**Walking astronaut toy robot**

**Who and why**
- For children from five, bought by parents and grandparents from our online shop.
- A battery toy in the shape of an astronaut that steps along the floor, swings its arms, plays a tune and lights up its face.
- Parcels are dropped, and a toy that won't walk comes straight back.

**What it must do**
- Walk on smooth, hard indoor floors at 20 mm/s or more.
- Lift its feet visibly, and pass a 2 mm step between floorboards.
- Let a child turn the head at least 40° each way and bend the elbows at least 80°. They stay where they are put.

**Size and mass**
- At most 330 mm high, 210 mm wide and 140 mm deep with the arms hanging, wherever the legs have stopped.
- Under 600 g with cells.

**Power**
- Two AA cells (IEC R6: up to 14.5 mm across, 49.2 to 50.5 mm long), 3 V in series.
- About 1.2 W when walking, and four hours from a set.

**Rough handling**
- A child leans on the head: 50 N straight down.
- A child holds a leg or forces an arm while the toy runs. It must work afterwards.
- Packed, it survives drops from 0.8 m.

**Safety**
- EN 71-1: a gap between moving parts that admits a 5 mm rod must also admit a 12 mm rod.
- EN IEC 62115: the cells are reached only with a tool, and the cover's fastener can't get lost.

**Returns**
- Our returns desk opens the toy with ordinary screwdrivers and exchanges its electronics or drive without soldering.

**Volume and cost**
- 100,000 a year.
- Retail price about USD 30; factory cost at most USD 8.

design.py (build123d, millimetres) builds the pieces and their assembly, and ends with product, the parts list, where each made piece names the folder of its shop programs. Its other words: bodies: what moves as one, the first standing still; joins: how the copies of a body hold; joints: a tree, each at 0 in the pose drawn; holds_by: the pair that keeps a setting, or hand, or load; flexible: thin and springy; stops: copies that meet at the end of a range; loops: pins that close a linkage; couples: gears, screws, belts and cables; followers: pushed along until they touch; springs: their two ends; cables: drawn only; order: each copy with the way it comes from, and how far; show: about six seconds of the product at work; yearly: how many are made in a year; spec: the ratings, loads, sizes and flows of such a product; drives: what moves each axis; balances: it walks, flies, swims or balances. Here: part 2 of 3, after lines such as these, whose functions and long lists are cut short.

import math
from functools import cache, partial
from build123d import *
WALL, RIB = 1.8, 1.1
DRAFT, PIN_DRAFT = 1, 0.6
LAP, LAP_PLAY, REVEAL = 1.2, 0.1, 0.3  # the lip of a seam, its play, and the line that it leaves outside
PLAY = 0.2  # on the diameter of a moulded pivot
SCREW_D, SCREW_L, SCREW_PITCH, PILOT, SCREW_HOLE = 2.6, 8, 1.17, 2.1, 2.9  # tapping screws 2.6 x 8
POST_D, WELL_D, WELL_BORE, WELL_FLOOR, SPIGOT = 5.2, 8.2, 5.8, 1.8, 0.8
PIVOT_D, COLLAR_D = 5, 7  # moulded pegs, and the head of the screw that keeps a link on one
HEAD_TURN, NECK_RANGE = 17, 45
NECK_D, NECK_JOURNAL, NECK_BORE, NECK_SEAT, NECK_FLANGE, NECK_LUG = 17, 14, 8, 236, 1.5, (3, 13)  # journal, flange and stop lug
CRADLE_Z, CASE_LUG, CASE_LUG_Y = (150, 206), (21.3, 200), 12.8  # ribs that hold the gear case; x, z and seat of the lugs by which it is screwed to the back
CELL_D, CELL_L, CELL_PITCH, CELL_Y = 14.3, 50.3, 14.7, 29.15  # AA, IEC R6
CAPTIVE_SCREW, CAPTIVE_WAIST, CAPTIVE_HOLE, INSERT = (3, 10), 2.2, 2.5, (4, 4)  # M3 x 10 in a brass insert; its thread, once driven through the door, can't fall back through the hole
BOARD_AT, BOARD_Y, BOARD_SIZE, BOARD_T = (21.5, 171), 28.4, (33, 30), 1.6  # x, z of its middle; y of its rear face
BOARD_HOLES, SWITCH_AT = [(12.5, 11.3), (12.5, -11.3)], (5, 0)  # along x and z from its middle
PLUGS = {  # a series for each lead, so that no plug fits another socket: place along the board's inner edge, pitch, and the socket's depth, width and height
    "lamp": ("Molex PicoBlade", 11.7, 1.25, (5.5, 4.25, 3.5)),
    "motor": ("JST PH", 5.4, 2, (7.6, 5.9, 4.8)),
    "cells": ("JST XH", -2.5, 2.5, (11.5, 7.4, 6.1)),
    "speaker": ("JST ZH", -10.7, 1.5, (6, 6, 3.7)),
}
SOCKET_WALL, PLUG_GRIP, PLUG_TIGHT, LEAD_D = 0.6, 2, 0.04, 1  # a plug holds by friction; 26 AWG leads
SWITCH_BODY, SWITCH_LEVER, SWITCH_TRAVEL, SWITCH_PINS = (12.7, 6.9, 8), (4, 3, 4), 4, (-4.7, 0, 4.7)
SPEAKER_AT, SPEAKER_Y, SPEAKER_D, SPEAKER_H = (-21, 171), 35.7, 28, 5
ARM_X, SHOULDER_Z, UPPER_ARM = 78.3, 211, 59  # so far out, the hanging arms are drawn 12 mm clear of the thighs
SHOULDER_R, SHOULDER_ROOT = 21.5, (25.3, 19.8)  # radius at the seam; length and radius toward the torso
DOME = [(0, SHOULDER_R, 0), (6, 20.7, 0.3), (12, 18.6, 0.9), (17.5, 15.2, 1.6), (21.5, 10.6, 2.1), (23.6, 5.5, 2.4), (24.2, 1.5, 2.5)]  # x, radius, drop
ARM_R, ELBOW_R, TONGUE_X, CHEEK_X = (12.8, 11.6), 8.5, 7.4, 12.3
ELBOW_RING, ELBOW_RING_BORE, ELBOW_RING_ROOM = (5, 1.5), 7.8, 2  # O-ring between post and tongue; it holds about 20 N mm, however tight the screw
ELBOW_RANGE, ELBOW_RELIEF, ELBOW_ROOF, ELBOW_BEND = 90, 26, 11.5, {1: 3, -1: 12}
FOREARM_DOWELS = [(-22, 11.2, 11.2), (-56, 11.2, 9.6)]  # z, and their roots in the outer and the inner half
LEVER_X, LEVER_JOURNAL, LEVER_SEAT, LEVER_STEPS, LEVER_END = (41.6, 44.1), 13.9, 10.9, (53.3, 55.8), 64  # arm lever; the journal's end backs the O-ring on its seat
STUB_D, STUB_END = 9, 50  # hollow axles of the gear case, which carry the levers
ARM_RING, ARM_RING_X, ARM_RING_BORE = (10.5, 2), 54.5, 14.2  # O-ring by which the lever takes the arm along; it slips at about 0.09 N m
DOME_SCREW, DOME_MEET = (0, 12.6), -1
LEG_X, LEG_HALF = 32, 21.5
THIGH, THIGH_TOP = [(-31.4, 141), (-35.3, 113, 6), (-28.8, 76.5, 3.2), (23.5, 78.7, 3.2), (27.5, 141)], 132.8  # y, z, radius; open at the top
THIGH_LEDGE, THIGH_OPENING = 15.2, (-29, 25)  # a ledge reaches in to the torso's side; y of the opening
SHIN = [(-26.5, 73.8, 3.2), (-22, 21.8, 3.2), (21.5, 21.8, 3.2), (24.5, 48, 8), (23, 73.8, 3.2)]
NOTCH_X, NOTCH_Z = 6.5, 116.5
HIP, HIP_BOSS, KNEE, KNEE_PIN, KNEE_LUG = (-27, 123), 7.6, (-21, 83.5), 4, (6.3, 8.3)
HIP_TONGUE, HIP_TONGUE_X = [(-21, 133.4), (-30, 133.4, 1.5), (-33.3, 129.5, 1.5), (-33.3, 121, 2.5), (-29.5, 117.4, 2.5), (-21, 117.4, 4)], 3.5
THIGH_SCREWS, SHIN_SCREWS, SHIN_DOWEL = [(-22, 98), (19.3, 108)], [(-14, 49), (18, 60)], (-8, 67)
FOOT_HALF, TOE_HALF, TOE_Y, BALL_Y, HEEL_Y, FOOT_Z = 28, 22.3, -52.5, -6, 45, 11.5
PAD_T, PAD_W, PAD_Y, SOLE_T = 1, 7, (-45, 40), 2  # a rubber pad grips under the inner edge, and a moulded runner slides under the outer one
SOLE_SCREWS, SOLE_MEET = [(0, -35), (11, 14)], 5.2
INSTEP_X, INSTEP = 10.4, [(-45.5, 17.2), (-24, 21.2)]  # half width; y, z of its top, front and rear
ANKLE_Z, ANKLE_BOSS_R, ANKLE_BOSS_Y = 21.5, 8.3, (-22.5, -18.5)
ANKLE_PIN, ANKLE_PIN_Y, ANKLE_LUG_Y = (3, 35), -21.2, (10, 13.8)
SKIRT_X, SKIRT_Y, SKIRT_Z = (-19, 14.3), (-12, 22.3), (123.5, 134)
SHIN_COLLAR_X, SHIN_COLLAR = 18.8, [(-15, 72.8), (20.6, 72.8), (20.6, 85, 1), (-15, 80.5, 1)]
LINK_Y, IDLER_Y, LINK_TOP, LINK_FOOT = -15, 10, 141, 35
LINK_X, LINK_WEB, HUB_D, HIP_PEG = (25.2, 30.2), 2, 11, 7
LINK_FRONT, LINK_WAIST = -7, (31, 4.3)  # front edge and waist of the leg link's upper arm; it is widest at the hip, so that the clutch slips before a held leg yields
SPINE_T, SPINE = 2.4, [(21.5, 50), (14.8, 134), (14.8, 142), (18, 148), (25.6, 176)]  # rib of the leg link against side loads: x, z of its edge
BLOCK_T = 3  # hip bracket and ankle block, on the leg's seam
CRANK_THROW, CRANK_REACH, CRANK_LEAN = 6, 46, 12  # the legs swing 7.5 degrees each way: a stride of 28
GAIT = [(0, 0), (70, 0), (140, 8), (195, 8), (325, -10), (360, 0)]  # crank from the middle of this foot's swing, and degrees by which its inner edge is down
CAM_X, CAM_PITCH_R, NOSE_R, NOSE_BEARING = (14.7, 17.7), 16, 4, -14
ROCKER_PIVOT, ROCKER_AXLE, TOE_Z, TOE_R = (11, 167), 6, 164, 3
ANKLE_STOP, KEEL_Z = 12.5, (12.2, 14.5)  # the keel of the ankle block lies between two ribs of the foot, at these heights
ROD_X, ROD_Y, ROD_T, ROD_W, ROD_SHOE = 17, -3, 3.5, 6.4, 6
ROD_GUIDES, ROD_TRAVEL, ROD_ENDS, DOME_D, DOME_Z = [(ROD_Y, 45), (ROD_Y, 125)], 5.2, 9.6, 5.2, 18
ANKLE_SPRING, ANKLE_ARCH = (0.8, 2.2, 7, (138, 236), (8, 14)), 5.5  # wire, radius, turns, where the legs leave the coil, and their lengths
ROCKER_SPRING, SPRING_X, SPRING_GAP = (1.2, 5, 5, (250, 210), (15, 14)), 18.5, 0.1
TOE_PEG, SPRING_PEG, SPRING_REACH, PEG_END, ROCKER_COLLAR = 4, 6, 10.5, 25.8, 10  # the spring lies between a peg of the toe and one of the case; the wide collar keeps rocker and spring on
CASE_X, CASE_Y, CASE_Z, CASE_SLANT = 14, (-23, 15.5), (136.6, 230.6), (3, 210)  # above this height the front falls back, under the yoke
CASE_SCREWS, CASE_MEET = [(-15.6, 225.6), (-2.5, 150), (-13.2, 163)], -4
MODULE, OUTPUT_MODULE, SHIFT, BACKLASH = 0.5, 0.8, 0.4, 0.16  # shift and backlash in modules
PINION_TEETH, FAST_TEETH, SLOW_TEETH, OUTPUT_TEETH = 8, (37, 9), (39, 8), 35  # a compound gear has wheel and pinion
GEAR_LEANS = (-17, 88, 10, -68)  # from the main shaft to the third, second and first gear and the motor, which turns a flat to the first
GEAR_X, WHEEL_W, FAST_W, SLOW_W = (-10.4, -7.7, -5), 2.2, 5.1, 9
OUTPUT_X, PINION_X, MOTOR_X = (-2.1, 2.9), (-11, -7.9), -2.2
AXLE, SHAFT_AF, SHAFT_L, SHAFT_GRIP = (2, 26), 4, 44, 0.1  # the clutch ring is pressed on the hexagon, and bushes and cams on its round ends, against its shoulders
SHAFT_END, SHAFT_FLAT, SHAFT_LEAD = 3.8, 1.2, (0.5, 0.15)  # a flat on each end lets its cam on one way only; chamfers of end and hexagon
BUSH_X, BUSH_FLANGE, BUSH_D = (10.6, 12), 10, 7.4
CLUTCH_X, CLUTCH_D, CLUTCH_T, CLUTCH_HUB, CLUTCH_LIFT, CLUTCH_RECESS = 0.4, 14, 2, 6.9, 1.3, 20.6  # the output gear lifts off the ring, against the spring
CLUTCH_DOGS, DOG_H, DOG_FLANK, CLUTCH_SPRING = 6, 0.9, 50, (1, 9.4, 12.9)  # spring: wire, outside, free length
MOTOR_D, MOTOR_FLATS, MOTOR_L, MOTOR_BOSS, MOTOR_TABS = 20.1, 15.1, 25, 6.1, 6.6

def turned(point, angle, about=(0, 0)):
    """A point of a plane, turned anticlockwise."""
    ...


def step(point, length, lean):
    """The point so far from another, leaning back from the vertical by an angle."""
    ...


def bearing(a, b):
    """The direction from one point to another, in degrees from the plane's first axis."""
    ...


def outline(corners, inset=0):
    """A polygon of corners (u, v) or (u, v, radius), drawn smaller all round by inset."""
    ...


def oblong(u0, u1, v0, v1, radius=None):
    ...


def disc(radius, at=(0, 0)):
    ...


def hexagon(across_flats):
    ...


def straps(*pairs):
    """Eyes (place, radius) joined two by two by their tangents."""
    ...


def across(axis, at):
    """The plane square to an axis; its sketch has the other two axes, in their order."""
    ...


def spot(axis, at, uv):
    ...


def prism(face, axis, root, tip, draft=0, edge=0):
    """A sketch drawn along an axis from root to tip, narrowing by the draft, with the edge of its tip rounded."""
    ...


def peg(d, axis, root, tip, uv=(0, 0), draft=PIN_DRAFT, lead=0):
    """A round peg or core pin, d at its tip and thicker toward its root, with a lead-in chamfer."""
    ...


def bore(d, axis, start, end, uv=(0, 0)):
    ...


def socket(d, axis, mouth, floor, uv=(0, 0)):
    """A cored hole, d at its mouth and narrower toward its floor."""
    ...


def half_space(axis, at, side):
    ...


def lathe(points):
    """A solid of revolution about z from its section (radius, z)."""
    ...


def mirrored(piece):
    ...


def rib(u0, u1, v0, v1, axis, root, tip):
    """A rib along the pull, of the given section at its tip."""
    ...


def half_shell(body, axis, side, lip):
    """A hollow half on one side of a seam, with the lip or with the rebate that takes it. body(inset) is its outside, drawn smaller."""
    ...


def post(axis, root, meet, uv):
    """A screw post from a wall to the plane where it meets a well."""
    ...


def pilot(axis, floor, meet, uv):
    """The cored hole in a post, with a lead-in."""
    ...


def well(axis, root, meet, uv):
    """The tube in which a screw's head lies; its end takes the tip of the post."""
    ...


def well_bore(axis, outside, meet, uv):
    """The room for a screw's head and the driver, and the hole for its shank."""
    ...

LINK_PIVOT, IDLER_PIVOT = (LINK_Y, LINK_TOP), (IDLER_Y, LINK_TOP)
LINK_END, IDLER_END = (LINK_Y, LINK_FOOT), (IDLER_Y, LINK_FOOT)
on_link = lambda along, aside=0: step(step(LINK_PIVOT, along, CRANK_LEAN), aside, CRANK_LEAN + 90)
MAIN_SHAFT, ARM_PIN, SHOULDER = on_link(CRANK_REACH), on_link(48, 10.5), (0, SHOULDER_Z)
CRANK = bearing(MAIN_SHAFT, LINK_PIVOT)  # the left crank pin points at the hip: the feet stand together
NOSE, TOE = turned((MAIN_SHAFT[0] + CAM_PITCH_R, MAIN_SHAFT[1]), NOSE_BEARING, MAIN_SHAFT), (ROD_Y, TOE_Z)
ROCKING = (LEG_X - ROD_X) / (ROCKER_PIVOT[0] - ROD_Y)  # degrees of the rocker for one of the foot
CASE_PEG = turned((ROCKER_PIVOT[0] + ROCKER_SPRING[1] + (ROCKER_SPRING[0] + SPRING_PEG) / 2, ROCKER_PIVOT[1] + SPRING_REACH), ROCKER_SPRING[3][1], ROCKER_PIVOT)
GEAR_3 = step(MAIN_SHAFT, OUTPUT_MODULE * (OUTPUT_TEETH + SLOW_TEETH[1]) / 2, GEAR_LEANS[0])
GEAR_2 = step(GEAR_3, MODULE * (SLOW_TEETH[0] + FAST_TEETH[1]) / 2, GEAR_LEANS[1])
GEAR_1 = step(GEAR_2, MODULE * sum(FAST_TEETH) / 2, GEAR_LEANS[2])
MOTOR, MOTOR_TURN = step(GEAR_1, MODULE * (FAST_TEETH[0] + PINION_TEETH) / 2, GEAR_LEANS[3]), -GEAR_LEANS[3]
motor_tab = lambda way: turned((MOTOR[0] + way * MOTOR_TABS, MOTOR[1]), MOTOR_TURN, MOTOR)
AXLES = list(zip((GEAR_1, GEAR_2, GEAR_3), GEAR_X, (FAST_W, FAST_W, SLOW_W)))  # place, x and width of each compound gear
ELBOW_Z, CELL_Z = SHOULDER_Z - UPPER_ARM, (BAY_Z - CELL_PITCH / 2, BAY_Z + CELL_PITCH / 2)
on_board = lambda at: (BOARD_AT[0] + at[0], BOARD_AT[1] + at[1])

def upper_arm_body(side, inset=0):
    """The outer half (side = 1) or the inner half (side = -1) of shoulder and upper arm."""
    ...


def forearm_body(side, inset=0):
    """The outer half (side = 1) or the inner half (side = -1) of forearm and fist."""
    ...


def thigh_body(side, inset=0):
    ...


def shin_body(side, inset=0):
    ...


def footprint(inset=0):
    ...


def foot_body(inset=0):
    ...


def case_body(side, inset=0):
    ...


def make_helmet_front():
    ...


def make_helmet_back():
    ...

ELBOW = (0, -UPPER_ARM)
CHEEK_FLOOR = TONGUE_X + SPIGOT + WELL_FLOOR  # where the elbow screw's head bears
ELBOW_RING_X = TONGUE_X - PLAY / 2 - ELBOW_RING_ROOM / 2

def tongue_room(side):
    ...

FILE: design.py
def upper_arm_half(side):
    with BuildPart() as half:
        add(half_shell(partial(upper_arm_body, side), "x", side, lip=side < 0))
        add(tongue_room(side), mode=Mode.SUBTRACT)
        add(prism(disc(ELBOW_R, ELBOW), "x", side * TONGUE_X, side * CHEEK_X, DRAFT, 0.9))
    return half.part


def cheek_hollow(side):
    """The outer cheek is cored from within; the inner one from without, for the screw's head."""
    root, floor = (TONGUE_X - 1, CHEEK_X - WALL - 0.2) if side > 0 else (-CHEEK_X - 1, -CHEEK_FLOOR)
    return bore(2 * (ELBOW_R - 2.1), "x", root, floor, ELBOW)


@cache
def make_left_upper_arm_outer():
    with BuildPart() as half:
        add(upper_arm_half(1))
        add(cheek_hollow(1), mode=Mode.SUBTRACT)
        add(post("x", CHEEK_X - 1, -TONGUE_X - SPIGOT, ELBOW))  # the screw seats on it, and the tongue keeps its play
        add(pilot("x", CHEEK_X - WALL - 0.5, -TONGUE_X - SPIGOT, ELBOW), mode=Mode.SUBTRACT)
        add(post("x", DOME[-1][0], DOME_MEET, DOME_SCREW) & (upper_arm_body(1, WALL / 2) + half_space("x", LAP, -1)))  # it reaches past the seam and seats in the well
        add(pilot("x", DOME_MEET + 15, DOME_MEET, DOME_SCREW), mode=Mode.SUBTRACT)
    return half.part


def lever_socket():
    """The seat of the O-ring, the bearing on the lever's end, and the well of the dome's screw."""
    outside, floor = -SHOULDER_ROOT[0] - 1, LEVER_STEPS[1] + 0.1 - ARM_X
    return [peg(ARM_RING_BORE, "x", outside, floor), peg(ARM_RING_BORE - 0.2, "x", outside, outside + 1.6, draft=45),
            peg(PIVOT_D + PLAY, "x", floor, LEVER_END - ARM_X), well_bore("x", outside, DOME_MEET, DOME_SCREW)]


@cache
def make_left_upper_arm_inner():
    with BuildPart() as half:
        add(upper_arm_half(-1))
        root = 1 - SHOULDER_ROOT[0]
        add([peg(ARM_RING_BORE + 2 * WALL, "x", root, LEVER_STEPS[1] + WALL - ARM_X), peg(PIVOT_D + 2 * WALL, "x", root, LEVER_END - 0.2 - ARM_X), well("x", root, DOME_MEET, DOME_SCREW)])
        add([*lever_socket(), cheek_hollow(-1), bore(SCREW_HOLE, "x", -CHEEK_X, 0, ELBOW), peg(POST_D + PLAY, "x", 0, -TONGUE_X - SPIGOT, ELBOW)], mode=Mode.SUBTRACT)
    return half.part


def elbow_ring_seat():
    face = -ELBOW_RING_X - ELBOW_RING_ROOM / 2
    return bore(ELBOW_RING_BORE, "x", face - 1, face + ELBOW_RING_ROOM) + peg(ELBOW_RING_BORE - 0.2, "x", face - 0.1, face + 0.4, draft=45)


def forearm_half(side):
    """The halves meet face to face on two dowels, and are joined with solvent."""
    with BuildPart() as half:
        add(forearm_body(side))
        add(forearm_body(side, WALL), mode=Mode.SUBTRACT)
        if side < 0:
            add(peg(ELBOW_RING_BORE + 2.6, "x", -ELBOW_RING_X, ELBOW_RING_ROOM / 2 + 1.4 - ELBOW_RING_X))
            add(elbow_ring_seat(), mode=Mode.SUBTRACT)
        add(bore(POST_D + PLAY + 0.2 + 0.12 * side, "x", -9, 9), mode=Mode.SUBTRACT)
        for z, *roots in FOREARM_DOWELS:
            add(peg(4, "x", side * roots[side < 0], 0, (0, z)))
            if side > 0:
                add(socket(2.1, "x", 0, 6, (0, z)), mode=Mode.SUBTRACT)
            else:
                add(peg(1.95, "x", 0, 3, (0, z), lead=0.3))
    return half.part


@cache
def make_left_forearm_outer():
    return forearm_half(1)


@cache
def make_left_forearm_inner():
    return forearm_half(-1)


def make_right_upper_arm_outer():
    return mirrored(make_left_upper_arm_outer())


def make_right_upper_arm_inner():
    return mirrored(make_left_upper_arm_inner())


def make_right_forearm_outer():
    return mirrored(make_left_forearm_outer())


def make_right_forearm_inner():
    return mirrored(make_left_forearm_inner())


def tie(at, wall, root, tip):
    """Fills the narrow gap between a well and the wall beside it."""
    return rib(at[0], wall, at[1] - WELL_D / 2 + 0.6, at[1] + WELL_D / 2 - 0.6, "x", root, tip)


# Leg covers
COVER_ROOT = LEG_HALF - WALL + 0.4  # bosses start inside the side wall
THIGH_MEET, SHIN_MEET = -1, LINK_X[0] - LEG_X


def thigh_notches(side):
    """For the hip tongue, for the shin's collar and knee lugs, and at the top for links and skirt."""
    (front, rear), wide = THIGH_OPENING, THIGH_LEDGE if side > 0 else LEG_HALF - WALL - 0.3
    opening = [(-side * 2, front - 0.2), (side * (wide - 6), front), (side * wide, front + 6), (side * wide, rear - 0.4), (-side * 2, rear)]
    return [rib(-40, HIP[0] - 2, NOTCH_Z + 0.1, THIGH_TOP + 3, "x", -side * 2, side * NOTCH_X), rib(KNEE[0] - 5.5, SHIN_COLLAR[1][0] + 0.7, 72, 81.5, "x", -side * 2, side * (SHIN_COLLAR_X + 0.5)),
            prism(outline(opening), "z", THIGH_TOP - 3, THIGH_TOP + 3)]


def thigh_half(side):
    with BuildPart() as half:
        add(half_shell(partial(thigh_body, side), "x", side, lip=side > 0))
        add(thigh_notches(side), mode=Mode.SUBTRACT)
        add(rib(-40, HIP[0], NOTCH_Z - 2, NOTCH_Z + 1, "x", -side * 2, side * REVEAL / 2), mode=Mode.SUBTRACT)
        add(rib(-40, HIP[0] - 1, NOTCH_Z - RIB, NOTCH_Z, "x", side * COVER_ROOT, side * REVEAL / 2) & thigh_body(side, WALL / 3))  # sill of the notch
        add(peg(HIP_BOSS, "x", side * COVER_ROOT, side * (HIP_TONGUE_X - 1.3), HIP))
        add(peg(KNEE_PIN - 0.2, "x", side * COVER_ROOT, side * (KNEE_LUG[0] - 2), KNEE, lead=0.4))
    return half.part


@cache
def make_left_thigh_outer():
    with BuildPart() as half:
        add(thigh_half(1))
        add(peg(PIVOT_D - 0.3, "x", HIP_TONGUE_X, -HIP_TONGUE_X - 1.5, HIP, lead=0.4))
        add(socket(2.8, "x", -HIP_TONGUE_X - 1.5, LEG_HALF - WALL, HIP), mode=Mode.SUBTRACT)
        add([post("x", COVER_ROOT, THIGH_MEET, at) for at in THIGH_SCREWS])
        add([pilot("x", LEG_HALF - WALL, THIGH_MEET, at) for at in THIGH_SCREWS], mode=Mode.SUBTRACT)
    return half.part


def thigh_bores():
    return [well_bore("x", -LEG_HALF - 1, THIGH_MEET, at) for at in THIGH_SCREWS]


def thigh_relief():
    """The inner wall falls toward the rear, to swing under the belly."""
    return prism(outline([(HIP[0], THIGH_TOP + 2), (HIP[0], THIGH_TOP - 0.3), (23.2, 124.2, 2), (24, THIGH_TOP + 2)]), "x", -LEG_HALF - 1, 3.5 - LEG_HALF)


@cache
def make_left_thigh_inner():
    with BuildPart() as half:
        add(thigh_half(-1))
        add([well("x", -COVER_ROOT, THIGH_MEET, at) for at in THIGH_SCREWS])
        add(tie(THIGH_SCREWS[1], 30, -COVER_ROOT, -LAP - 0.2) & thigh_body(-1, WALL / 2))
        add([*thigh_bores(), thigh_relief(), peg(PIVOT_D - 0.45, "x", 0, WALL - LEG_HALF, HIP)], mode=Mode.SUBTRACT)
    return half.part


def shin_notches(side):
    """For the links above, the ankle below, the ankle boss in front, and the steel under the knee lug."""
    top, bottom = SHIN[0][1], SHIN[1][1]
    return [rib(LINK_Y - 1, SHIN_COLLAR[1][0] - 1.6, top - 4, SHIN_COLLAR[2][1] + 2, "x", -side * 2, side * (SHIN_COLLAR_X - 1.3)), rib(-19.3, 18.8, bottom - 2, bottom + 4, "x", -side * 2, side * 19),
            bore(2 * ANKLE_BOSS_R + 2.2, "y", -26, -18, (0, ANKLE_Z)), rib(KNEE[0] - 4.4, KNEE[0] + 4.4, top - 0.2, KNEE[1] + 5, "x", -side * 2, side * KNEE_LUG[0])]


def shin_half(side):
    y, top, slot = KNEE[0], SHIN[0][1], KNEE_PIN / 2 + 0.05
    with BuildPart() as half:
        add(half_shell(partial(shin_body, side), "x", side, lip=side > 0))
        add(prism(outline(SHIN_COLLAR), "x", -REVEAL * (side < 0), side * SHIN_COLLAR_X, DRAFT))
        add(shin_notches(side), mode=Mode.SUBTRACT)
        with BuildSketch() as fork:
            add(outline([(y - 1.8, top - 1.5), (y + 4.3, top - 1.5), (y + 4.3, KNEE[1] + 4.8, 1.5), (y - 4.3, KNEE[1] + 4.8, 1.5), (y - 4.3, top + 4), (y - 1.8, top + 0.5)]))
            add(straps((((y, KNEE[1] - 3), slot), ((y, KNEE[1] + 9), slot))), mode=Mode.SUBTRACT)
        add(prism(fork.sketch.face(), "x", side * KNEE_LUG[0], side * KNEE_LUG[1]))
    return half.part


@cache
def make_left_shin_outer():
    link = LINK_X[1] - LEG_X
    with BuildPart() as half:
        add(shin_half(1))
        add([post("x", COVER_ROOT, meet, at) for at, meet in zip(SHIN_SCREWS, (SHIN_MEET, THIGH_MEET))])
        add([pilot("x", min(LEG_HALF - WALL, meet + 21), meet, at) for at, meet in zip(SHIN_SCREWS, (SHIN_MEET, THIGH_MEET))], mode=Mode.SUBTRACT)
        add([rib(SHIN_SCREWS[0][0] - RIB / 2, SHIN_SCREWS[0][0] + RIB / 2, SHIN_SCREWS[0][1] + way * 3.3 - 1.4, SHIN_SCREWS[0][1] + way * 3.3 + 1.4, "x", COVER_ROOT, link) for way in (1, -1)])  # bear on the leg link
        add(peg(3.8, "x", COVER_ROOT, link, SHIN_DOWEL) + peg(2.7, "x", link, link - 3, SHIN_DOWEL, lead=0.4))
    return half.part


def shin_bores():
    return [well_bore("x", -LEG_HALF - 1, meet, at) for at, meet in zip(SHIN_SCREWS, (SHIN_MEET, THIGH_MEET))]


@cache
def make_left_shin_inner():
    with BuildPart() as half:
        add(shin_half(-1))
        add([peg(WELL_D, "x", -COVER_ROOT, SHIN_MEET, SHIN_SCREWS[0]), well("x", -COVER_ROOT, THIGH_MEET, SHIN_SCREWS[1])])
        add(shin_bores(), mode=Mode.SUBTRACT)
    return half.part


def make_right_thigh_outer():
    return mirrored(make_left_thigh_outer())


def make_right_thigh_inner():
    return mirrored(make_left_thigh_inner())


def make_right_shin_outer():
    return mirrored(make_left_shin_outer())


def make_right_shin_inner():
    return mirrored(make_left_shin_inner())


# Feet. The ankle pin lies in slots of the foot that are open below, and posts of the sole close them
ROD_AT, PIN_SEATS = (ROD_X - LEG_X, ROD_Y), [(ANKLE_PIN_Y - 0.05, ANKLE_BOSS_Y[1]), ANKLE_LUG_Y]
BARRELS = [(ANKLE_BOSS_Y[1] + 0.3, ANKLE_BOSS_Y[1] + 10.2), (ANKLE_LUG_Y[0] - 10.1, ANKLE_LUG_Y[0] - 0.2)]  # of the ankle block, round the ankle pin


def arch(front, rear, radius, base):
    """A lug or slot with a round top about the ankle pin."""
    spread = radius + (ANKLE_Z - base) * math.tan(math.radians(DRAFT))
    with BuildPart() as solid:
        add(prism(straps((((0, ANKLE_Z), radius), ((0, base), spread))), "y", front - 1, rear + 1))
        add(rib(-radius - 1, radius + 1, front, rear, "z", base, ANKLE_Z + radius + 0.1), mode=Mode.INTERSECT)
    return solid.part


def pin_slots():
    """Blind toward the toe; toward the heel they run on, for a stop on the sole."""
    return [arch(front - before, rear + after, ANKLE_PIN[0] / 2 + 0.02, FOOT_Z - 4) for (front, rear), (before, after) in zip(PIN_SEATS, [(0, 0.5), (0.5, 1.6)])]


@cache
def make_left_foot():
    with BuildPart() as foot:
        add(foot_body())
        add([arch(*ANKLE_BOSS_Y, ANKLE_BOSS_R, FOOT_Z - 1), arch(ANKLE_LUG_Y[0] + 0.1, ANKLE_LUG_Y[1] - 0.1, 3.6, FOOT_Z - 1)])
        gap = BLOCK_T / 2 + (ANKLE_Z - KEEL_Z[0]) * math.sin(math.radians(ANKLE_STOP))
        add([rib(way * gap, way * (gap + WALL), ANKLE_BOSS_Y[1] - 1, BARRELS[0][1], "z", FOOT_Z - 1, KEEL_Z[1]) for way in (1, -1)])
        add(peg(DOME_D + 0.1, "z", FOOT_Z - 1, DOME_Z, ROD_AT))
        with Locations((*ROD_AT, DOME_Z)):
            Sphere(DOME_D / 2, arc_size1=0, align=None)
        add([foot_body(WALL), peg(2.2, "z", FOOT_Z - 3, DOME_Z + 0.6, ROD_AT)], mode=Mode.SUBTRACT)
        add(peg(POST_D + 0.2, "z", FOOT_Z - 1, FOOT_Z + 2.6, SOLE_SCREWS[1], lead=0.8))
        add([post("z", root, SOLE_MEET, at) for at, root in zip(SOLE_SCREWS, (INSTEP[0][1] + 0.6, FOOT_Z - 1))])
        add([pilot("z", floor, SOLE_MEET, at) for at, floor in zip(SOLE_SCREWS, (INSTEP[0][1], FOOT_Z + 1.2))], mode=Mode.SUBTRACT)
        add(pin_slots(), mode=Mode.SUBTRACT)
    return foot.part


def sole_bores():
    return [well_bore("z", 0, SOLE_MEET, at) for at in SOLE_SCREWS]


@cache
def make_left_sole():
    top, half, heel = PAD_T + SOLE_T, ANKLE_PIN[0] / 2 - 0.15, ANKLE_LUG_Y[1]
    with BuildPart() as sole:
        add(prism(footprint(), "z", top, PAD_T, 2 * DRAFT, 0.6))
        add(prism(footprint(WALL + LAP_PLAY), "z", top, top + 2, 2 * DRAFT) - prism(footprint(WALL + LAP_PLAY + RIB), "z", top, top + 3))  # lip
        add(prism(outline(pad_outline()), "z", PAD_T + 0.8, 0, 2 * DRAFT, 0.4))  # runner
        add([well("z", top - 1, SOLE_MEET, at) for at in SOLE_SCREWS])
        add([rib(-RIB / 2, RIB / 2, -28, 38, "z", top - 1, FOOT_Z - 3), rib(-23, 23, ROD_Y - RIB / 2, ROD_Y + RIB / 2, "z", top - 1, FOOT_Z - WALL - 0.1)])
        add([rib(-half, half, front + 0.1, rear - 0.1, "z", top - 1, ANKLE_Z - 0.8) for front, rear in PIN_SEATS])
        add(rib(0.1 - half, half - 0.1, heel - 0.5, heel + 1.4, "z", top - 1, ANKLE_Z + 0.5))  # keeps the pin in
        add(bore(ANKLE_PIN[0], "y", ANKLE_PIN_Y - 1, heel + 0.05, (0, ANKLE_Z)), mode=Mode.SUBTRACT)
        add(sole_bores(), mode=Mode.SUBTRACT)
    return sole.part


def make_right_foot():
    return mirrored(make_left_foot())


def make_right_sole():
    return mirrored(make_left_sole())


def pad_outline():
    edge = [(FOOT_HALF - 0.5, PAD_Y[1]), (FOOT_HALF - 0.5, BALL_Y - 10), (TOE_HALF + 1.2, PAD_Y[0])]
    return [(x, y, 2) for x, y in edge] + [(x - PAD_W, y, 2) for x, y in edge[::-1]]


def make_sole_pad():
    with BuildPart() as pad:
        extrude(outline(pad_outline()), PAD_T, dir=(0, 0, 1))
    return pad.part


# Gear case
def motor_section(grow):
    with BuildSketch() as section:
        with Locations(MOTOR):
            Circle(MOTOR_D / 2 + grow)
            Rectangle(2 * MOTOR_D, MOTOR_FLATS + 2 * grow, rotation=MOTOR_TURN, mode=Mode.INTERSECT)
    return section.sketch.face()


def motor_pocket():
    return prism(motor_section(0.33), "x", MOTOR_X, MOTOR_X + MOTOR_L, PIN_DRAFT)


def peg_cores(side):
    """They hollow the pegs of links and spring from within, and the root of the left stub axle beside the motor."""
    cores = [(3.6, LINK_X[1] - SCREW_L, LINK_PIVOT), (3.6, LINK_X[1] - SCREW_L, IDLER_PIVOT), (2.6, PEG_END - 1.5, CASE_PEG)]
    return [peg(d, "x", side * (CASE_X - 3), side * end, at) for d, end, at in cores + [(3, MOTOR_X + MOTOR_L, step(SHOULDER, -1.7, GEAR_LEANS[3]))] * (side > 0)]


def case_half(side):
    """What both halves have: the main bearing, the pegs for links, rocker and spring, the arm's stub axle, a slotted lug, and the lip that keeps the neck in the back shell."""
    root, end, (x, z), flange = side * (CASE_X - 1), side * (LEG_X - 1), CASE_LUG, -NECK_D / 2 - 0.3
    with BuildPart() as half:
        add(half_shell(partial(case_body, side), "x", side, lip=side > 0))
        for at in (LINK_PIVOT, IDLER_PIVOT):
            add(peg(HIP_PEG, "x", root, end, at, lead=0.4))
            add(pilot("x", side * (LINK_X[1] - SCREW_L - 0.5), end, at), mode=Mode.SUBTRACT)
        add([peg(ROCKER_AXLE, "x", root, side * PEG_END, ROCKER_PIVOT, lead=0.3), peg(ROCKER_AXLE + 2, "x", root, side * (CAM_X[0] - 0.1), ROCKER_PIVOT)])
        add(pilot("x", side * (CASE_X - 0.6), side * PEG_END, ROCKER_PIVOT), mode=Mode.SUBTRACT)
        add([peg(SPRING_PEG - 0.04, "x", root, side * (PEG_END + 0.6), CASE_PEG, lead=0.3), peg(STUB_D, "x", root, side * STUB_END, SHOULDER, lead=0.4)])
        add(socket(STUB_D - 3, "x", side * STUB_END, MOTOR_X + MOTOR_L + 1.5 if side > 0 else -CASE_X, SHOULDER), mode=Mode.SUBTRACT)
        add(rib(CASE_LUG_Y - WALL + 0.05, CASE_LUG_Y - 0.05, z - 4.5, z + 4.5, "x", root, side * (x + 3.5)))
        add(prism(straps((((side * x, z), SCREW_HOLE / 2), ((side * (x + 5), z), SCREW_HOLE / 2 + 0.1))), "y", CASE_LUG_Y - 3, CASE_LUG_Y + 1), mode=Mode.SUBTRACT)
        add(rib(flange - 1.4, flange, CASE_Z[1] - 0.7, NECK_SEAT - 0.5, "x", -REVEAL * (side < 0), side * NECK_D / 2))
        add(bore(BUSH_D + PLAY, "x", side * (CASE_X - 3), side * (CASE_X + 1), MAIN_SHAFT), mode=Mode.SUBTRACT)
    return half.part


def make_case_left():
    back = MOTOR_X + MOTOR_L
    with BuildPart() as half:
        add(case_half(1))
        add([prism(motor_section(1.75), "x", CASE_X - 1, end, PIN_DRAFT) for end in (0, back + 1.5)])
        add([peg(4.4, "x", CASE_X - 1, x + wide + 0.2, at, lead=0.3) for at, x, wide in AXLES])
        add([*(post("x", CASE_X - 1, CASE_MEET, at) for at in CASE_SCREWS), peg(POST_D + 1.6, "x", CASE_X - 1, 0, CASE_SCREWS[0])])  # the upper post fills its corner
        add([pilot("x", CASE_X - WALL, CASE_MEET, at) for at in CASE_SCREWS], mode=Mode.SUBTRACT)
        add([peg(AXLE[0] + 0.02, "x", x + wide, AXLE[1] / 2 + 0.05, at, draft=0.52) for at, x, wide in AXLES], mode=Mode.SUBTRACT)
        add([motor_pocket(), bore(MOTOR_BOSS + 0.1, "x", back, back + 2, MOTOR), *peg_cores(1)], mode=Mode.SUBTRACT)
        add([prism(Pos(*motor_tab(way)) * Rot(Z=MOTOR_TURN) * oblong(-1, 1, -1.8, 1.8, 0.5), "x", back, back + 2) for way in (1, -1)], mode=Mode.SUBTRACT)
    return half.part


def pinion_well():
    return peg(9, "x", -CASE_X - 1, MOTOR_X - WALL, MOTOR, DRAFT)


def first_wheel_room():
    return peg(MODULE * (FAST_TEETH[0] + 2.4), "x", 0, GEAR_X[0] - 0.3, GEAR_1)


def case_bores():
    return [well_bore("x", -CASE_X - 1, CASE_MEET, at) for at in CASE_SCREWS]


def make_case_right():
    with BuildPart() as half:
        add(case_half(-1))
        add(peg(12, "x", 1 - CASE_X, MOTOR_X, MOTOR, DRAFT))  # carries the motor's front
        add([peg(4.4, "x", 1 - CASE_X, x - 0.2, at, lead=0.3) for at, x, _ in AXLES])
        add([well("x", 1 - CASE_X, CASE_MEET, at) for at in CASE_SCREWS])
        add(prism(straps(((CASE_SCREWS[0], 2.4), (MOTOR, 2.4))), "x", 1 - CASE_X, CASE_MEET, PIN_DRAFT))  # ties the upper well to the motor's seat
        add([pinion_well(), first_wheel_room(), bore(MOTOR_BOSS + 0.1, "x", MOTOR_X - 3, 0, MOTOR), *case_bores(), *peg_cores(-1)], mode=Mode.SUBTRACT)
        add([peg(AXLE[0] + 0.02, "x", x, -AXLE[1] / 2 - 0.05, at, draft=0.52) for at, x, _ in AXLES], mode=Mode.SUBTRACT)
    return half.part

# Round pieces of the drive are drawn about z
def teeth(count, shift, module=MODULE):
    """An involute spur gear of 20 degrees with round roots, and a tooth on +x. Pinions are shifted outward and wheels inward."""
    pitch, angle = module * count / 2, math.radians(20)
    base, root, tip = pitch * math.cos(angle), pitch + module * (shift - 1.25), pitch + module * (shift + 1) - 0.1 * (shift > 0)
    involute = lambda a: math.tan(a) - a
    half = lambda r: math.degrees(module * (math.pi / 2 + 2 * shift * math.tan(angle) - BACKLASH / 2) / (2 * pitch) + involute(angle) - involute(math.acos(min(base / r, 1))))
    foot = root + 0.2 * module
    start = max(base, foot)
    with BuildSketch() as wheel:
        with BuildLine():
            for k in range(count):
                at = lambda r, side, tooth=k: turned((r, 0), 360 * tooth / count + side * half(r))
                for side in (-1, 1):
                    ThreePointArc(at(start, side), at((start + tip) / 2, side), at(tip, side))
                    if foot < base:
                        Line(at(foot, side), at(base, side))
                Line(at(tip, -1), at(tip, 1))
                ThreePointArc(at(foot, 1), at(root, 0, k + 0.5), at(foot, -1, k + 1))
        make_face()
    return wheel.sketch.face()


def make_pinion():
    with BuildPart() as pinion:
        extrude(teeth(PINION_TEETH, SHIFT), PINION_X[1] - PINION_X[0], dir=(0, 0, 1))
        Hole(0.97)  # pressed on the motor's 2 mm shaft
    return pinion.part


def compound_gear(counts, width, pinion_module):
    with BuildPart() as gear:
        extrude(teeth(counts[0], -SHIFT), WHEEL_W, dir=(0, 0, 1))
        extrude(teeth(counts[1], SHIFT, pinion_module), width, dir=(0, 0, 1))
        add(bore(AXLE[0] + 0.1, "z", 0, width), mode=Mode.SUBTRACT)
    return gear.part


def make_fast_gear():
    return compound_gear(FAST_TEETH, FAST_W, MODULE)


def make_slow_gear():
    return compound_gear(SLOW_TEETH, SLOW_W, OUTPUT_MODULE)


def clutch_dogs(grow):
    """Radial dogs under z = 0. Greased, they let go at about 0.33 N m: near three times the peaks of walking, and under half of the motor's stall."""
    top, foot = 0.45 + grow, 0.45 + grow + DOG_H / math.tan(math.radians(DOG_FLANK))
    dog = prism(outline([(-foot, 0), (-top, -DOG_H - grow), (top, -DOG_H - grow), (foot, 0)]), "x", 4 - 3 * grow, CLUTCH_D / 2 - 0.3 + 3 * grow)
    return [Rot(Z=360 * k / CLUTCH_DOGS) * dog for k in range(CLUTCH_DOGS)]


def clutch_recess():
    return peg(CLUTCH_RECESS, "z", CLUTCH_X - OUTPUT_X[0] + 1, 0, draft=2 * DRAFT)


def make_output_gear():
    """It turns and slides on the corners of the hexagon, and the clutch ring lies in its recess."""
    front, back, end = (CLUTCH_X - x for x in (*OUTPUT_X, BUSH_X[0] - CLUTCH_LIFT))
    with BuildPart() as gear:
        add([prism(teeth(OUTPUT_TEETH, -SHIFT, OUTPUT_MODULE), "z", back, front), peg(CLUTCH_HUB, "z", back, end, lead=0.3)])
        add([clutch_recess(), peg(SHAFT_AF / math.cos(math.radians(30)) + 0.1, "z", end, 0), *clutch_dogs(0.03)], mode=Mode.SUBTRACT)
    return gear.part


def shaft_lead_in():
    """The mouth of a bore that is pressed on the main shaft."""
    return peg(2, "z", 0, SHAFT_AF / 2 - 0.5, draft=45)


def make_clutch_ring():
    end, grip = CLUTCH_X + BUSH_X[0], 7
    with BuildPart() as ring:
        add([bore(CLUTCH_D, "z", 0, CLUTCH_T), peg(CLUTCH_HUB, "z", CLUTCH_T, end), *clutch_dogs(0)])
        add([prism(hexagon(SHAFT_AF - SHAFT_GRIP), "z", 0, grip), peg(SHAFT_AF * 1.2, "z", end, grip), shaft_lead_in()], mode=Mode.SUBTRACT)
    return ring.part


def make_clutch_spring():
    wire, outside, _ = CLUTCH_SPRING
    with BuildPart() as spring:
        with BuildSketch():
            Circle(outside / 2)
            Circle(outside / 2 - wire, mode=Mode.SUBTRACT)
        extrude(amount=BUSH_X[0] - OUTPUT_X[1])
    return spring.part


def make_main_shaft():
    end, r, corner, (lead, edge) = SHAFT_L / 2, SHAFT_END / 2, SHAFT_AF / math.sqrt(3), SHAFT_LEAD
    profile = [(0, end), (r - lead, end), (r, end - lead), (r, BUSH_X[0]), (corner - edge, BUSH_X[0]), (corner + edge, BUSH_X[0] - 2 * edge)]
    with BuildPart() as shaft:
        extrude(hexagon(SHAFT_AF), end, both=True)
        add(lathe(profile + [(x, -z) for x, z in profile[::-1]]), mode=Mode.INTERSECT)
        add([prism(oblong(SHAFT_FLAT, SHAFT_AF, -SHAFT_AF, SHAFT_AF), "z", way * CAM_X[0], way * end) for way in (1, -1)], mode=Mode.SUBTRACT)
    return shaft.part


def make_shaft_bush():
    flange = BUSH_X[1] - BUSH_X[0]
    with BuildPart() as bush:
        add([bore(BUSH_FLANGE, "z", 0, flange), peg(BUSH_D, "z", flange, CAM_X[0] - BUSH_X[0], draft=0, lead=0.3)])
        add(bore(SHAFT_END - SHAFT_GRIP, "z", 0, 6), mode=Mode.SUBTRACT)
    return bush.part


def ankle_roll(angle):
    """Degrees of roll that the cam allows. The standing foot keeps its inner edge down through the middle of the other's swing; then it pushes off with its outer
    edge, which throws the weight across, and swings forward level: 51 mm a turn, about 4 mm clear of the floor. What the leg's swing adds is taken off."""
    angle %= 360
    (start, before), (end, after) = next(pair for pair in zip(GAIT, GAIT[1:]) if angle <= pair[1][0])
    swing = math.radians(bearing(turned((CRANK_THROW, 0), angle), (CRANK_REACH, 0)))
    added = math.degrees((TOE_Z - LINK_TOP + LINK_FOOT - DOME_Z) * (1 - math.cos(swing)) / (LEG_X - ROD_X))
    return before + (after - before) * (1 - math.cos(math.pi * (angle - start) / (end - start))) / 2 - added


def cam_outline():
    """The left cam, with its crank pin on +x."""
    nose = lambda a: Vector(*turned(turned(NOSE, ROCKING * ankle_roll(a), ROCKER_PIVOT), -CRANK - a, MAIN_SHAFT)) - Vector(*MAIN_SHAFT)
    with BuildSketch() as cam:
        with BuildLine():
            Spline(*[nose(a) + Vector(0, 0, NOSE_R).cross((nose(a - 0.1) - nose(a + 0.1)).normalized()) for a in range(360, 0, -3)], periodic=True)
        make_face()
    return cam.sketch.face()


def crank_cam(flat):
    """The flat of its bore lies toward the crank pin (1) or away from it (-1), which sets the two cams half a turn apart."""
    thick, pin, hub = CAM_X[1] - CAM_X[0], (CRANK_THROW, 0), SHAFT_L / 2 - CAM_X[0]
    keyed = bore(SHAFT_END - SHAFT_GRIP, "z", 0, hub) - half_space("x", flat * (SHAFT_FLAT - SHAFT_GRIP / 2), flat)
    with BuildPart() as cam:
        extrude(cam_outline(), thick, dir=(0, 0, 1))
        add([peg(BUSH_D + 0.4, "z", thick, hub), peg(PIVOT_D + 1.6, "z", thick, LINK_X[0] - 0.3 - CAM_X[0], pin)])
        add(peg(PIVOT_D - 0.1, "z", thick, LINK_X[1] - CAM_X[0], pin, lead=0.4))
        add([keyed, shaft_lead_in(), peg(2, "z", 0, LINK_X[1] - CAM_X[0] - 1.5, pin)], mode=Mode.SUBTRACT)
    return cam.part


def make_left_crank_cam():
    return crank_cam(1)


def make_right_crank_cam():
    return mirrored(crank_cam(-1))


@cache
def make_left_rocker():
    """A bell crank with round heads: the nose rides on the cam, and the toe stands on the rod."""
    pivot, (wire, radius, *_) = (ROCKER_PIVOT, ROCKER_AXLE / 2 + 1.6), ROCKER_SPRING
    with BuildPart() as rocker:
        add(prism(straps((pivot, (NOSE, 2)), (pivot, ((ROD_Y, TOE_Z + 0.8), 2))), "x", *CAM_X))
        add([bore(2 * NOSE_R, "x", *CAM_X, NOSE), bore(2 * TOE_R, "x", *CAM_X, TOE)])
        add([peg(2 * radius - wire - 0.4, "x", CAM_X[1], PEG_END - 0.2, ROCKER_PIVOT), peg(TOE_PEG - 0.04, "x", CAM_X[1], SPRING_X + 2, TOE, lead=0.3)])
        add(peg(ROCKER_AXLE + PLAY - 0.05, "x", CAM_X[0], PEG_END, ROCKER_PIVOT), mode=Mode.SUBTRACT)
    return rocker.part


def make_right_rocker():
    return mirrored(make_left_rocker())


def coil_height(wire, radius, turns, ends, legs):
    return (wire + SPRING_GAP) * (turns + (ends[1] - ends[0]) / 360)


def torsion_spring(wire, radius, turns, ends, legs):
    """Right-handed about z, with straight legs."""
    with BuildPart() as spring:
        with BuildLine() as path:
            coil = Helix(wire + SPRING_GAP, coil_height(wire, radius, turns, ends, legs), radius)
            Line((radius, -legs[0]), coil @ 0)
            Line(coil @ 1, coil @ 1 + Vector(turned((0, legs[1]), ends[1] - ends[0])))
        with BuildSketch(Plane((radius, -legs[0], 0), z_dir=(0, 1, 0))):
            Circle(wire / 2)
        sweep(path=path.wire())
    return spring.part


def make_left_rocker_spring():
    """It presses the toe down with 188 N mm: too little to tip the toy off two level feet, so that it stands upright when stopped, and enough to hold it over one."""
    return torsion_spring(*ROCKER_SPRING)


def make_right_rocker_spring():
    return mirrored(make_left_rocker_spring())


def make_ankle_spring():
    """It presses the outer edge of the foot down with 47 N mm: it keeps the dome on the rod, and pushes the toy off toward its other foot."""
    return torsion_spring(*ANKLE_SPRING)


def make_ankle_rod():
    """Drawn flat, with its heights along y. Its ends are wide, for it sways with the leg past toe and dome."""
    half, end, shank, top, foot = ROD_T / 2, ROD_ENDS / 2, ROD_W / 2 - 0.6, TOE_Z - TOE_R, DOME_Z + DOME_D / 2
    edge = [(end, foot, 1), (end, foot + 3, 3), (shank, foot + 8, 6), (shank, top - 8, 6), (end, top - 3, 3), (end, top, 1)]
    slot = lambda z, radius: straps((((0, z - ROD_TRAVEL), radius), ((0, z + ROD_TRAVEL), radius)))
    with BuildPart() as rod:
        for face in (outline(edge + [(-x, *rest) for x, *rest in edge[::-1]]), *(slot(z, PIVOT_D / 2 + 2.1) for _, z in ROD_GUIDES)):
            add([prism(face, "z", 0, way * half, DRAFT) for way in (1, -1)])
        add([prism(oblong(0.5 - end, end - 0.5, foot, foot + 2.5, 0.8), "z", 0, way * ROD_SHOE / 2, DRAFT) for way in (1, -1)])  # the shoe stays on the dome whatever the play
        add([prism(slot(z, (PIVOT_D + PLAY) / 2 + 0.05), "z", -half, half) for _, z in ROD_GUIDES], mode=Mode.SUBTRACT)
    return rod.part


# Links of the leg, with x from the robot's middle
GUIDE_END = ROD_X - ROD_T / 2 - 0.2


def link_hub(at):
    return peg(HUB_D - 0.4, "x", LINK_X[1], CASE_X + 0.3, at)


def link_bore(at):
    return peg(HIP_PEG + PLAY, "x", CASE_X, LINK_X[1], at)


def ankle_peg(at):
    return peg(PIVOT_D, "x", LINK_X[1] - 1, LEG_X + BLOCK_T / 2 + 0.2, at, lead=0.3)


def crank_slot(radius):
    return straps(((on_link(CRANK_REACH - CRANK_THROW - 0.5), radius), (on_link(CRANK_REACH + CRANK_THROW + 0.5), radius)))


@cache
def make_left_leg_link():
    top = [(*on_link(along, aside), r) for along, aside, r in ((0, LINK_FRONT, 10), (30, LINK_FRONT, 10), (38, -6.5, 10), (59, -6.5, 6), (59, 6, 6), (51, 15, 4), (43, 15, 4), (*LINK_WAIST, 10))]
    leg = [(1.2, 130, 10), (1.2, 41, 4), (LINK_Y + 3.5, LINK_FOOT - 4.3, 4), (LINK_Y - 4.3, LINK_FOOT - 4.3, 4), (LINK_Y - 4.3, 54, 10), (LINK_Y, 66, 10), (LINK_Y, 126, 10)]
    (inner, outer), spine = LINK_X, LINK_FRONT + 0.5
    with BuildPart() as link:
        add(prism(outline(top + leg), "x", outer, inner, DRAFT))
        add(prism(outline(top + leg, 1.6), "x", inner, outer - LINK_WEB, DRAFT), mode=Mode.SUBTRACT)
        add([prism(crank_slot(5.5), "x", outer - 1, inner, DRAFT), link_hub(LINK_PIVOT), ankle_peg(LINK_END), peg(4, "x", outer - 1, LEVER_X[1] + 0.1, ARM_PIN, lead=0.4)])
        edge = prism(outline([*SPINE, (outer + 1, SPINE[-1][1]), (outer + 1, SPINE[0][1])]), "y", LINK_Y - 10, LINK_Y + 15)
        for band in (oblong(LINK_Y + 0.3, LINK_Y + 0.3 + SPINE_T, SHIN_SCREWS[0][1] + 6, LINK_TOP - 3), outline([on_link(1, spine), on_link(34, spine), on_link(34, spine + SPINE_T), on_link(1, spine + SPINE_T)])):
            add(prism(band, "x", outer - 1, CASE_X, PIN_DRAFT) & edge)
        add([peg(d, "x", outer - 1, inner, at) for d, at in ((6.6, LINK_END), (9, SHIN_SCREWS[0]), (5.4, SHIN_DOWEL))])
        add([peg(PIVOT_D + 2, "x", outer - 1, ROD_X + ROD_T / 2 + 0.2, at) + peg(PIVOT_D, "x", inner, GUIDE_END, at, lead=0.3) for at in ROD_GUIDES])
        add([pilot("x", outer, GUIDE_END, at) for at in ROD_GUIDES], mode=Mode.SUBTRACT)
        add([link_bore(LINK_PIVOT), prism(crank_slot((PIVOT_D + PLAY) / 2), "x", inner, outer, PIN_DRAFT), pilot("x", inner, LEG_X + BLOCK_T / 2 + 0.2, LINK_END)], mode=Mode.SUBTRACT)
        add([peg(POST_D + 0.2, "x", inner, outer, SHIN_SCREWS[0]), peg(3, "x", inner, outer, SHIN_DOWEL)], mode=Mode.SUBTRACT)
    return link.part


def make_right_leg_link():
    return mirrored(make_left_leg_link())


def make_idler_link():
    top, end = (0, LINK_TOP), (0, LINK_FOOT)
    with BuildPart() as link:
        add(prism(straps(((top, 3.4), (end, 3.2))), "x", LINK_X[1], LINK_X[1] - 3, DRAFT))
        add([link_hub(top), ankle_peg(end), peg(8, "x", LINK_X[1], LINK_X[1] - 3, end), peg(POST_D, "x", LINK_X[1] - 1, LINK_X[0], end)])
        add([link_bore(top), pilot("x", LINK_X[0], LEG_X + BLOCK_T / 2 + 0.2, end)], mode=Mode.SUBTRACT)
    return link.part


def skirt_room():
    return rib(SKIRT_Y[0] - 3, SKIRT_Y[1] - WALL, SKIRT_Z[0] - 3, SKIRT_Z[1] - WALL, "x", -1, SKIRT_X[1] - WALL + 0.2)


@cache
def make_left_hip_bracket():
    """Screwed on the hip pegs, it keeps both links on them; its tongue carries the thigh cover, and its skirt shuts the thigh's top behind and outside."""
    front, rear, neck_ = (LINK_PIVOT, 5.2), (IDLER_PIVOT, 5.2), ((HIP[0] + 3.5, HIP[1] + 6), 3)
    with BuildPart() as bracket:
        add([prism(oblong(start, SKIRT_Y[1], *SKIRT_Z), "x", 0, end, PIN_DRAFT) for start, end in zip((SKIRT_Y[1] - WALL + 0.2, SKIRT_Y[0]), SKIRT_X)])
        add(skirt_room(), mode=Mode.SUBTRACT)
        add([prism(face, "x", -BLOCK_T / 2, BLOCK_T / 2) for face in (straps((front, rear), (front, neck_)), oblong(SKIRT_Y[0], IDLER_Y + 3, SKIRT_Z[1] - 1.4, LINK_TOP))])
        for way in (1, -1):
            add(prism(outline(HIP_TONGUE), "x", 0, way * HIP_TONGUE_X, DRAFT))
            add(prism(outline(HIP_TONGUE, 1.2), "x", way * HIP_TONGUE_X, way * (HIP_TONGUE_X - 1.5)), mode=Mode.SUBTRACT)
            add([peg(HIP_PEG + 0.1, "x", way * 2, way * 1, at) for at in (LINK_PIVOT, IDLER_PIVOT)], mode=Mode.SUBTRACT)
        add([bore(PIVOT_D, "x", -4, 4, HIP), bore(SCREW_HOLE, "x", -2, 2, LINK_PIVOT), bore(SCREW_HOLE, "x", -2, 2, IDLER_PIVOT)], mode=Mode.SUBTRACT)
    return bracket.part


def make_right_hip_bracket():
    return mirrored(make_left_hip_bracket())


def barrel_bores(past=0):
    (a, b), (c, d) = BARRELS
    return [peg(ANKLE_PIN[0] + 0.1, "y", root, tip, (0, ANKLE_Z)) for root, tip in ((a - past, b), (d + past, c))]


def make_ankle_block():
    (front, gap_front), (gap_rear, rear) = BARRELS
    with BuildPart() as block:
        add(prism(straps(((LINK_END, 4.4), (IDLER_END, 4.4))), "x", -BLOCK_T / 2, BLOCK_T / 2))
        add(prism(oblong(front + 0.2, rear - 0.2, ANKLE_Z + 2.4, LINK_FOOT), "x", -BLOCK_T / 2, BLOCK_T / 2))
        add(prism(oblong(gap_front - 0.1, gap_rear + 0.1, ANKLE_Z, ANKLE_Z + ANKLE_ARCH), "x", -2, 2), mode=Mode.SUBTRACT)  # room for the spring
        add([bore(7.2, "y", a, b, (0, ANKLE_Z)) for a, b in BARRELS])
        add(prism(oblong(front + 0.3, gap_front - 0.3, KEEL_Z[0], ANKLE_Z), "x", -BLOCK_T / 2, BLOCK_T / 2))
        add([*barrel_bores(), bore(PIVOT_D + PLAY, "x", -2, 2, LINK_END), bore(PIVOT_D + PLAY, "x", -2, 2, IDLER_END)], mode=Mode.SUBTRACT)
    return block.part


def lever_bore():
    """It turns on the stub axle."""
    mouth = LEVER_X[0]
    return peg(STUB_D + 1.5 * PLAY, "z", mouth - 1, STUB_END + 0.3) + peg(STUB_D + 0.2, "z", mouth - 0.1, mouth + 0.6, draft=45) + peg(LEVER_SEAT - 2 * WALL - 0.3, "z", mouth, LEVER_STEPS[1] - WALL)


def make_arm_lever():
    """Drawn about z, its slot along +x. The arm turns on its end under a collar screw, so that a hand can raise the arm without straining the drive."""
    reach = math.dist(ARM_PIN, SHOULDER)
    with BuildPart() as lever:
        add(prism(straps((((0, 0), 8.5), ((reach + 5, 0), 4.6))), "z", *LEVER_X))
        add(prism(straps((((reach - 3.5, 0), 2.15), ((reach + 5, 0), 2.15))), "z", *LEVER_X), mode=Mode.SUBTRACT)
        add([peg(LEVER_JOURNAL, "z", LEVER_X[1], LEVER_STEPS[0]), peg(LEVER_SEAT, "z", *LEVER_STEPS, lead=0.3), peg(PIVOT_D, "z", LEVER_STEPS[1], LEVER_END, lead=0.3)])
        add([lever_bore(), pilot("z", LEVER_END - SCREW_L - 0.6, LEVER_END, (0, 0))], mode=Mode.SUBTRACT)
    return lever.part


# Bought parts
def make_screw(head=4.9):
    with BuildPart() as screw:
        add(lathe([(0, -SCREW_L), (0.25, -SCREW_L), (SCREW_D / 2, 2.08 - SCREW_L), (SCREW_D / 2, 0), (head / 2, 0), (head / 2, 0.6), (2.44, 0.7), (2.44, 1.25), (1.65, 2.16), (0, 2.16)]))
        with Locations((0, 0, 2.16)):
            Box(2.6, 0.6, 2.4, mode=Mode.SUBTRACT)
            Box(0.6, 2.6, 2.4, mode=Mode.SUBTRACT)
    return screw.part


def make_captive_screw():
    """A pan-head screw whose shank is waisted between head and thread."""
    (d, long), waist = CAPTIVE_SCREW, CAPTIVE_WAIST / 2
    with BuildPart() as screw:
        add(lathe([(0, -long), (d / 2 - 0.4, -long), (d / 2, 0.4 - long), (d / 2, INSERT[1] - long), (waist, INSERT[1] + 0.2 - long), (waist, 0), (2.8, 0), (2.8, 1.4), (1.9, 2.4), (0, 2.4)]))
        with Locations((0, 0, 2.4)):
            Box(3, 0.7, 2.8, mode=Mode.SUBTRACT)
            Box(0.7, 3, 2.8, mode=Mode.SUBTRACT)
    return screw.part


def make_insert():
    with BuildPart() as insert:
        add(bore(INSERT[0], "z", 0, -INSERT[1]))
        add(bore(CAPTIVE_SCREW[0], "z", 0, -INSERT[1]), mode=Mode.SUBTRACT)
    return insert.part


def plug_nose(name, tight=0):
    """What goes into a socket, with its key. Sockets and plugs are drawn from the mouth, on the board's top, without their pins"""
    deep, wide, high = PLUGS[name][3]
    half = (wide + tight) / 2 - SOCKET_WALL
    with BuildPart() as nose:
        add(prism(oblong(-half, half, SOCKET_WALL, high - SOCKET_WALL), "x", 0, deep / 2))
        add(prism(oblong(-0.5, 0.5, SOCKET_WALL, high), "x", 0, deep / 2))
    return nose.part


def make_socket(name):
    deep, wide, high = PLUGS[name][3]
    with BuildPart() as socket_:
        Box(deep, wide, high, align=(Align.MIN, Align.CENTER, Align.MIN))
        add(plug_nose(name), mode=Mode.SUBTRACT)
    return socket_.part


def make_plug(name):
    _, wide, high = PLUGS[name][3]
    with BuildPart() as plug:
        add([plug_nose(name, PLUG_TIGHT), prism(oblong(0.2 - wide / 2, wide / 2 - 0.2, 0.3, high), "x", -PLUG_GRIP, 0)])
    return plug.part


def make_pin(d, length):
    edge = d / 10
    return lathe([(0, 0), (d / 2 - edge, 0), (d / 2, edge), (d / 2, length - edge), (d / 2 - edge, length), (0, length)])


def make_motor():
    with BuildPart() as motor:
        for shrink, top, long in ((0, 0, MOTOR_L - 5), (1, 5 - MOTOR_L, 5)):  # steel can, plastic end cap
            with BuildSketch(Plane.XY.offset(top)):
                Circle((MOTOR_D - shrink) / 2)
                Rectangle(2 * MOTOR_D, MOTOR_FLATS - shrink, mode=Mode.INTERSECT)
            extrude(amount=-long)
        fillet(motor.faces().sort_by(Axis.Z)[-1].edges(), 0.9)
        add(bore(MOTOR_BOSS, "z", -MOTOR_L - 1.5, 1.6))
        add(bore(2.04, "z", -2.6, 2), mode=Mode.SUBTRACT)
        with Locations((-MOTOR_TABS, 0, -MOTOR_L - 1.5), (MOTOR_TABS, 0, -MOTOR_L - 1.5)):
            Box(0.4, 2, 3)
    return motor.part


def make_motor_shaft():
    with BuildPart() as shaft:
        add(peg(2, "z", -2.5, 9, draft=0, lead=0.2))
    return shaft.part


def make_capacitor():
    """A ceramic disc with its leads spread to the motor's tabs."""
    with BuildPart() as capacitor:
        add(bore(5, "z", -1.9, 0.3, (0, 4)))
        for way in (1, -1):
            add(prism(straps((((way * 1.5, 4), 0.25), ((way * (MOTOR_TABS - 0.45), 0), 0.25))), "z", -0.5, 0))
    return capacitor.part


def make_cell():
    r = CELL_D / 2
    return lathe([(0, 0), (r - 0.4, 0), (r, 0.5), (r, 48.6), (r - 0.4, 49.1), (2.55, 49.1), (2.55, CELL_L), (0, CELL_L)])


def make_lamp():
    with BuildPart() as lamp:
        add([bore(5.8, "z", 0, 1), bore(5, "z", 1, 6.1)])
        with Locations((0, 0, 6.1)):
            Sphere(2.5)
        with Locations((-1.25, 0, -2), (1.25, 0, -2)):
            Box(0.5, 0.5, 4)
    return lamp.part


def make_o_ring(inside, cord):
    with BuildPart() as ring:
        Torus((inside + cord) / 2, cord / 2)
    return ring.part


def make_switch_body():
    long, wide, high = SWITCH_BODY
    with BuildPart() as body:
        Box(long, wide, high, align=(Align.CENTER, Align.CENTER, Align.MIN))
        with Locations((0, 0, high)):
            Box(SWITCH_LEVER[0] + SWITCH_TRAVEL + 0.2, SWITCH_LEVER[1] + 0.2, 2, mode=Mode.SUBTRACT)
        with Locations(*[(x, 0, -1.2) for x in SWITCH_PINS]):
            Box(1.2, 0.4, 4)
    return body.part


def make_switch_lever():
    long, wide, high = SWITCH_LEVER
    with BuildPart() as lever:
        with Locations((-SWITCH_TRAVEL / 2, 0, SWITCH_BODY[2] - 0.95)):
            Box(long, wide, high + 0.95, align=(Align.CENTER, Align.CENTER, Align.MIN))
    return lever.part


def make_speaker():
    """Gasket, cone, pressed basket, magnet cup and two solder pads, as one solid"""
    r = SPEAKER_D / 2
    with BuildPart() as speaker:
        add(lathe([(0, -1.1), (4.9, -1.8), (r - 2, -0.4), (r - 2, 0), (r, 0), (r, -1.1), (r - 2.3, -1.1), (r - 2.6, -3.1), (6.75, -3.1), (6.75, -SPEAKER_H), (0, -SPEAKER_H)]))
        with Locations((9, -1.4, -3.5), (9, 1.4, -3.5)):
            Box(3, 2, 0.8)
    return speaker.part


# Where the pieces stand
SIDES, HANDS = (1, -1), {1: "left", -1: "right"}
X, Y, Z = Vector(1, 0, 0), Vector(0, 1, 0), Vector(0, 0, 1)
HEAD = Rot(Z=HEAD_TURN)


def facing(axis, side, at, uv, angle=0):
    """The place of a piece drawn about z: its z points to one side along an axis, and its x stands at an angle."""
    plane = across(axis, at)
    u, v = turned((1, 0), angle)
    return Location(Plane(spot(axis, at, uv), x_dir=plane.x_dir * u + plane.y_dir * v, z_dir={"x": X, "y": Y, "z": Z}[axis] * side))


def meshing(wheel, angle, wheel_teeth, pinion, pinion_teeth):
    """The angle of a pinion whose teeth lie in the gaps of a wheel."""
    line = bearing(wheel, pinion)
    return line + 180 + 180 / pinion_teeth - (angle - line) * wheel_teeth / pinion_teeth


ANGLE_3 = meshing(MAIN_SHAFT, CRANK, OUTPUT_TEETH, GEAR_3, SLOW_TEETH[1])
ANGLE_2 = meshing(GEAR_3, ANGLE_3, SLOW_TEETH[0], GEAR_2, FAST_TEETH[1])
ANGLE_1 = meshing(GEAR_2, ANGLE_2, FAST_TEETH[0], GEAR_1, FAST_TEETH[1])
ANGLE_0 = meshing(GEAR_1, ANGLE_1, FAST_TEETH[0], MOTOR, PINION_TEETH)
LEG = {side: Pos(X=side * LEG_X) for side in SIDES}
ARM = {side: Pos(side * ARM_X, 0, SHOULDER_Z) for side in SIDES}
FOREARM_AT = {side: Pos(side * ARM_X, 0, ELBOW_Z) * Rot(X=-ELBOW_BEND[side]) for side in SIDES}
SPRING_AT = {side: facing("x", side, side * SPRING_X, ROCKER_PIVOT, ROCKER_SPRING[3][0] + 90 - 90 * side) for side in SIDES}
ANKLE_SPRING_AT = {side: LEG[side] * Pos(Y=(BARRELS[0][1] + BARRELS[1][0]) / 2) * Rot(Z=90 - 90 * side) * facing("y", -1, coil_height(*ANKLE_SPRING) / 2, (0, ANKLE_Z), ANKLE_SPRING[3][0]) for side in SIDES}
BOARD, SWITCH = facing("y", -1, BOARD_Y, BOARD_AT), facing("y", 1, BOARD_Y, on_board(SWITCH_AT))
SOCKET_AT = {name: BOARD * Pos(-BOARD_SIZE[0] / 2, along, BOARD_T) for name, (_, along, _, _) in PLUGS.items()}

if __name__ == "__main__":
    screw, collar_screw, fast_gear, idler, pad = make_screw(), make_screw(COLLAR_D), make_fast_gear(), make_idler_link(), make_sole_pad()
    assembly = Compound(children=[
        HEAD * make_helmet_front(),  # Helmet front-1
        HEAD * make_helmet_back(),  # Helmet back-1
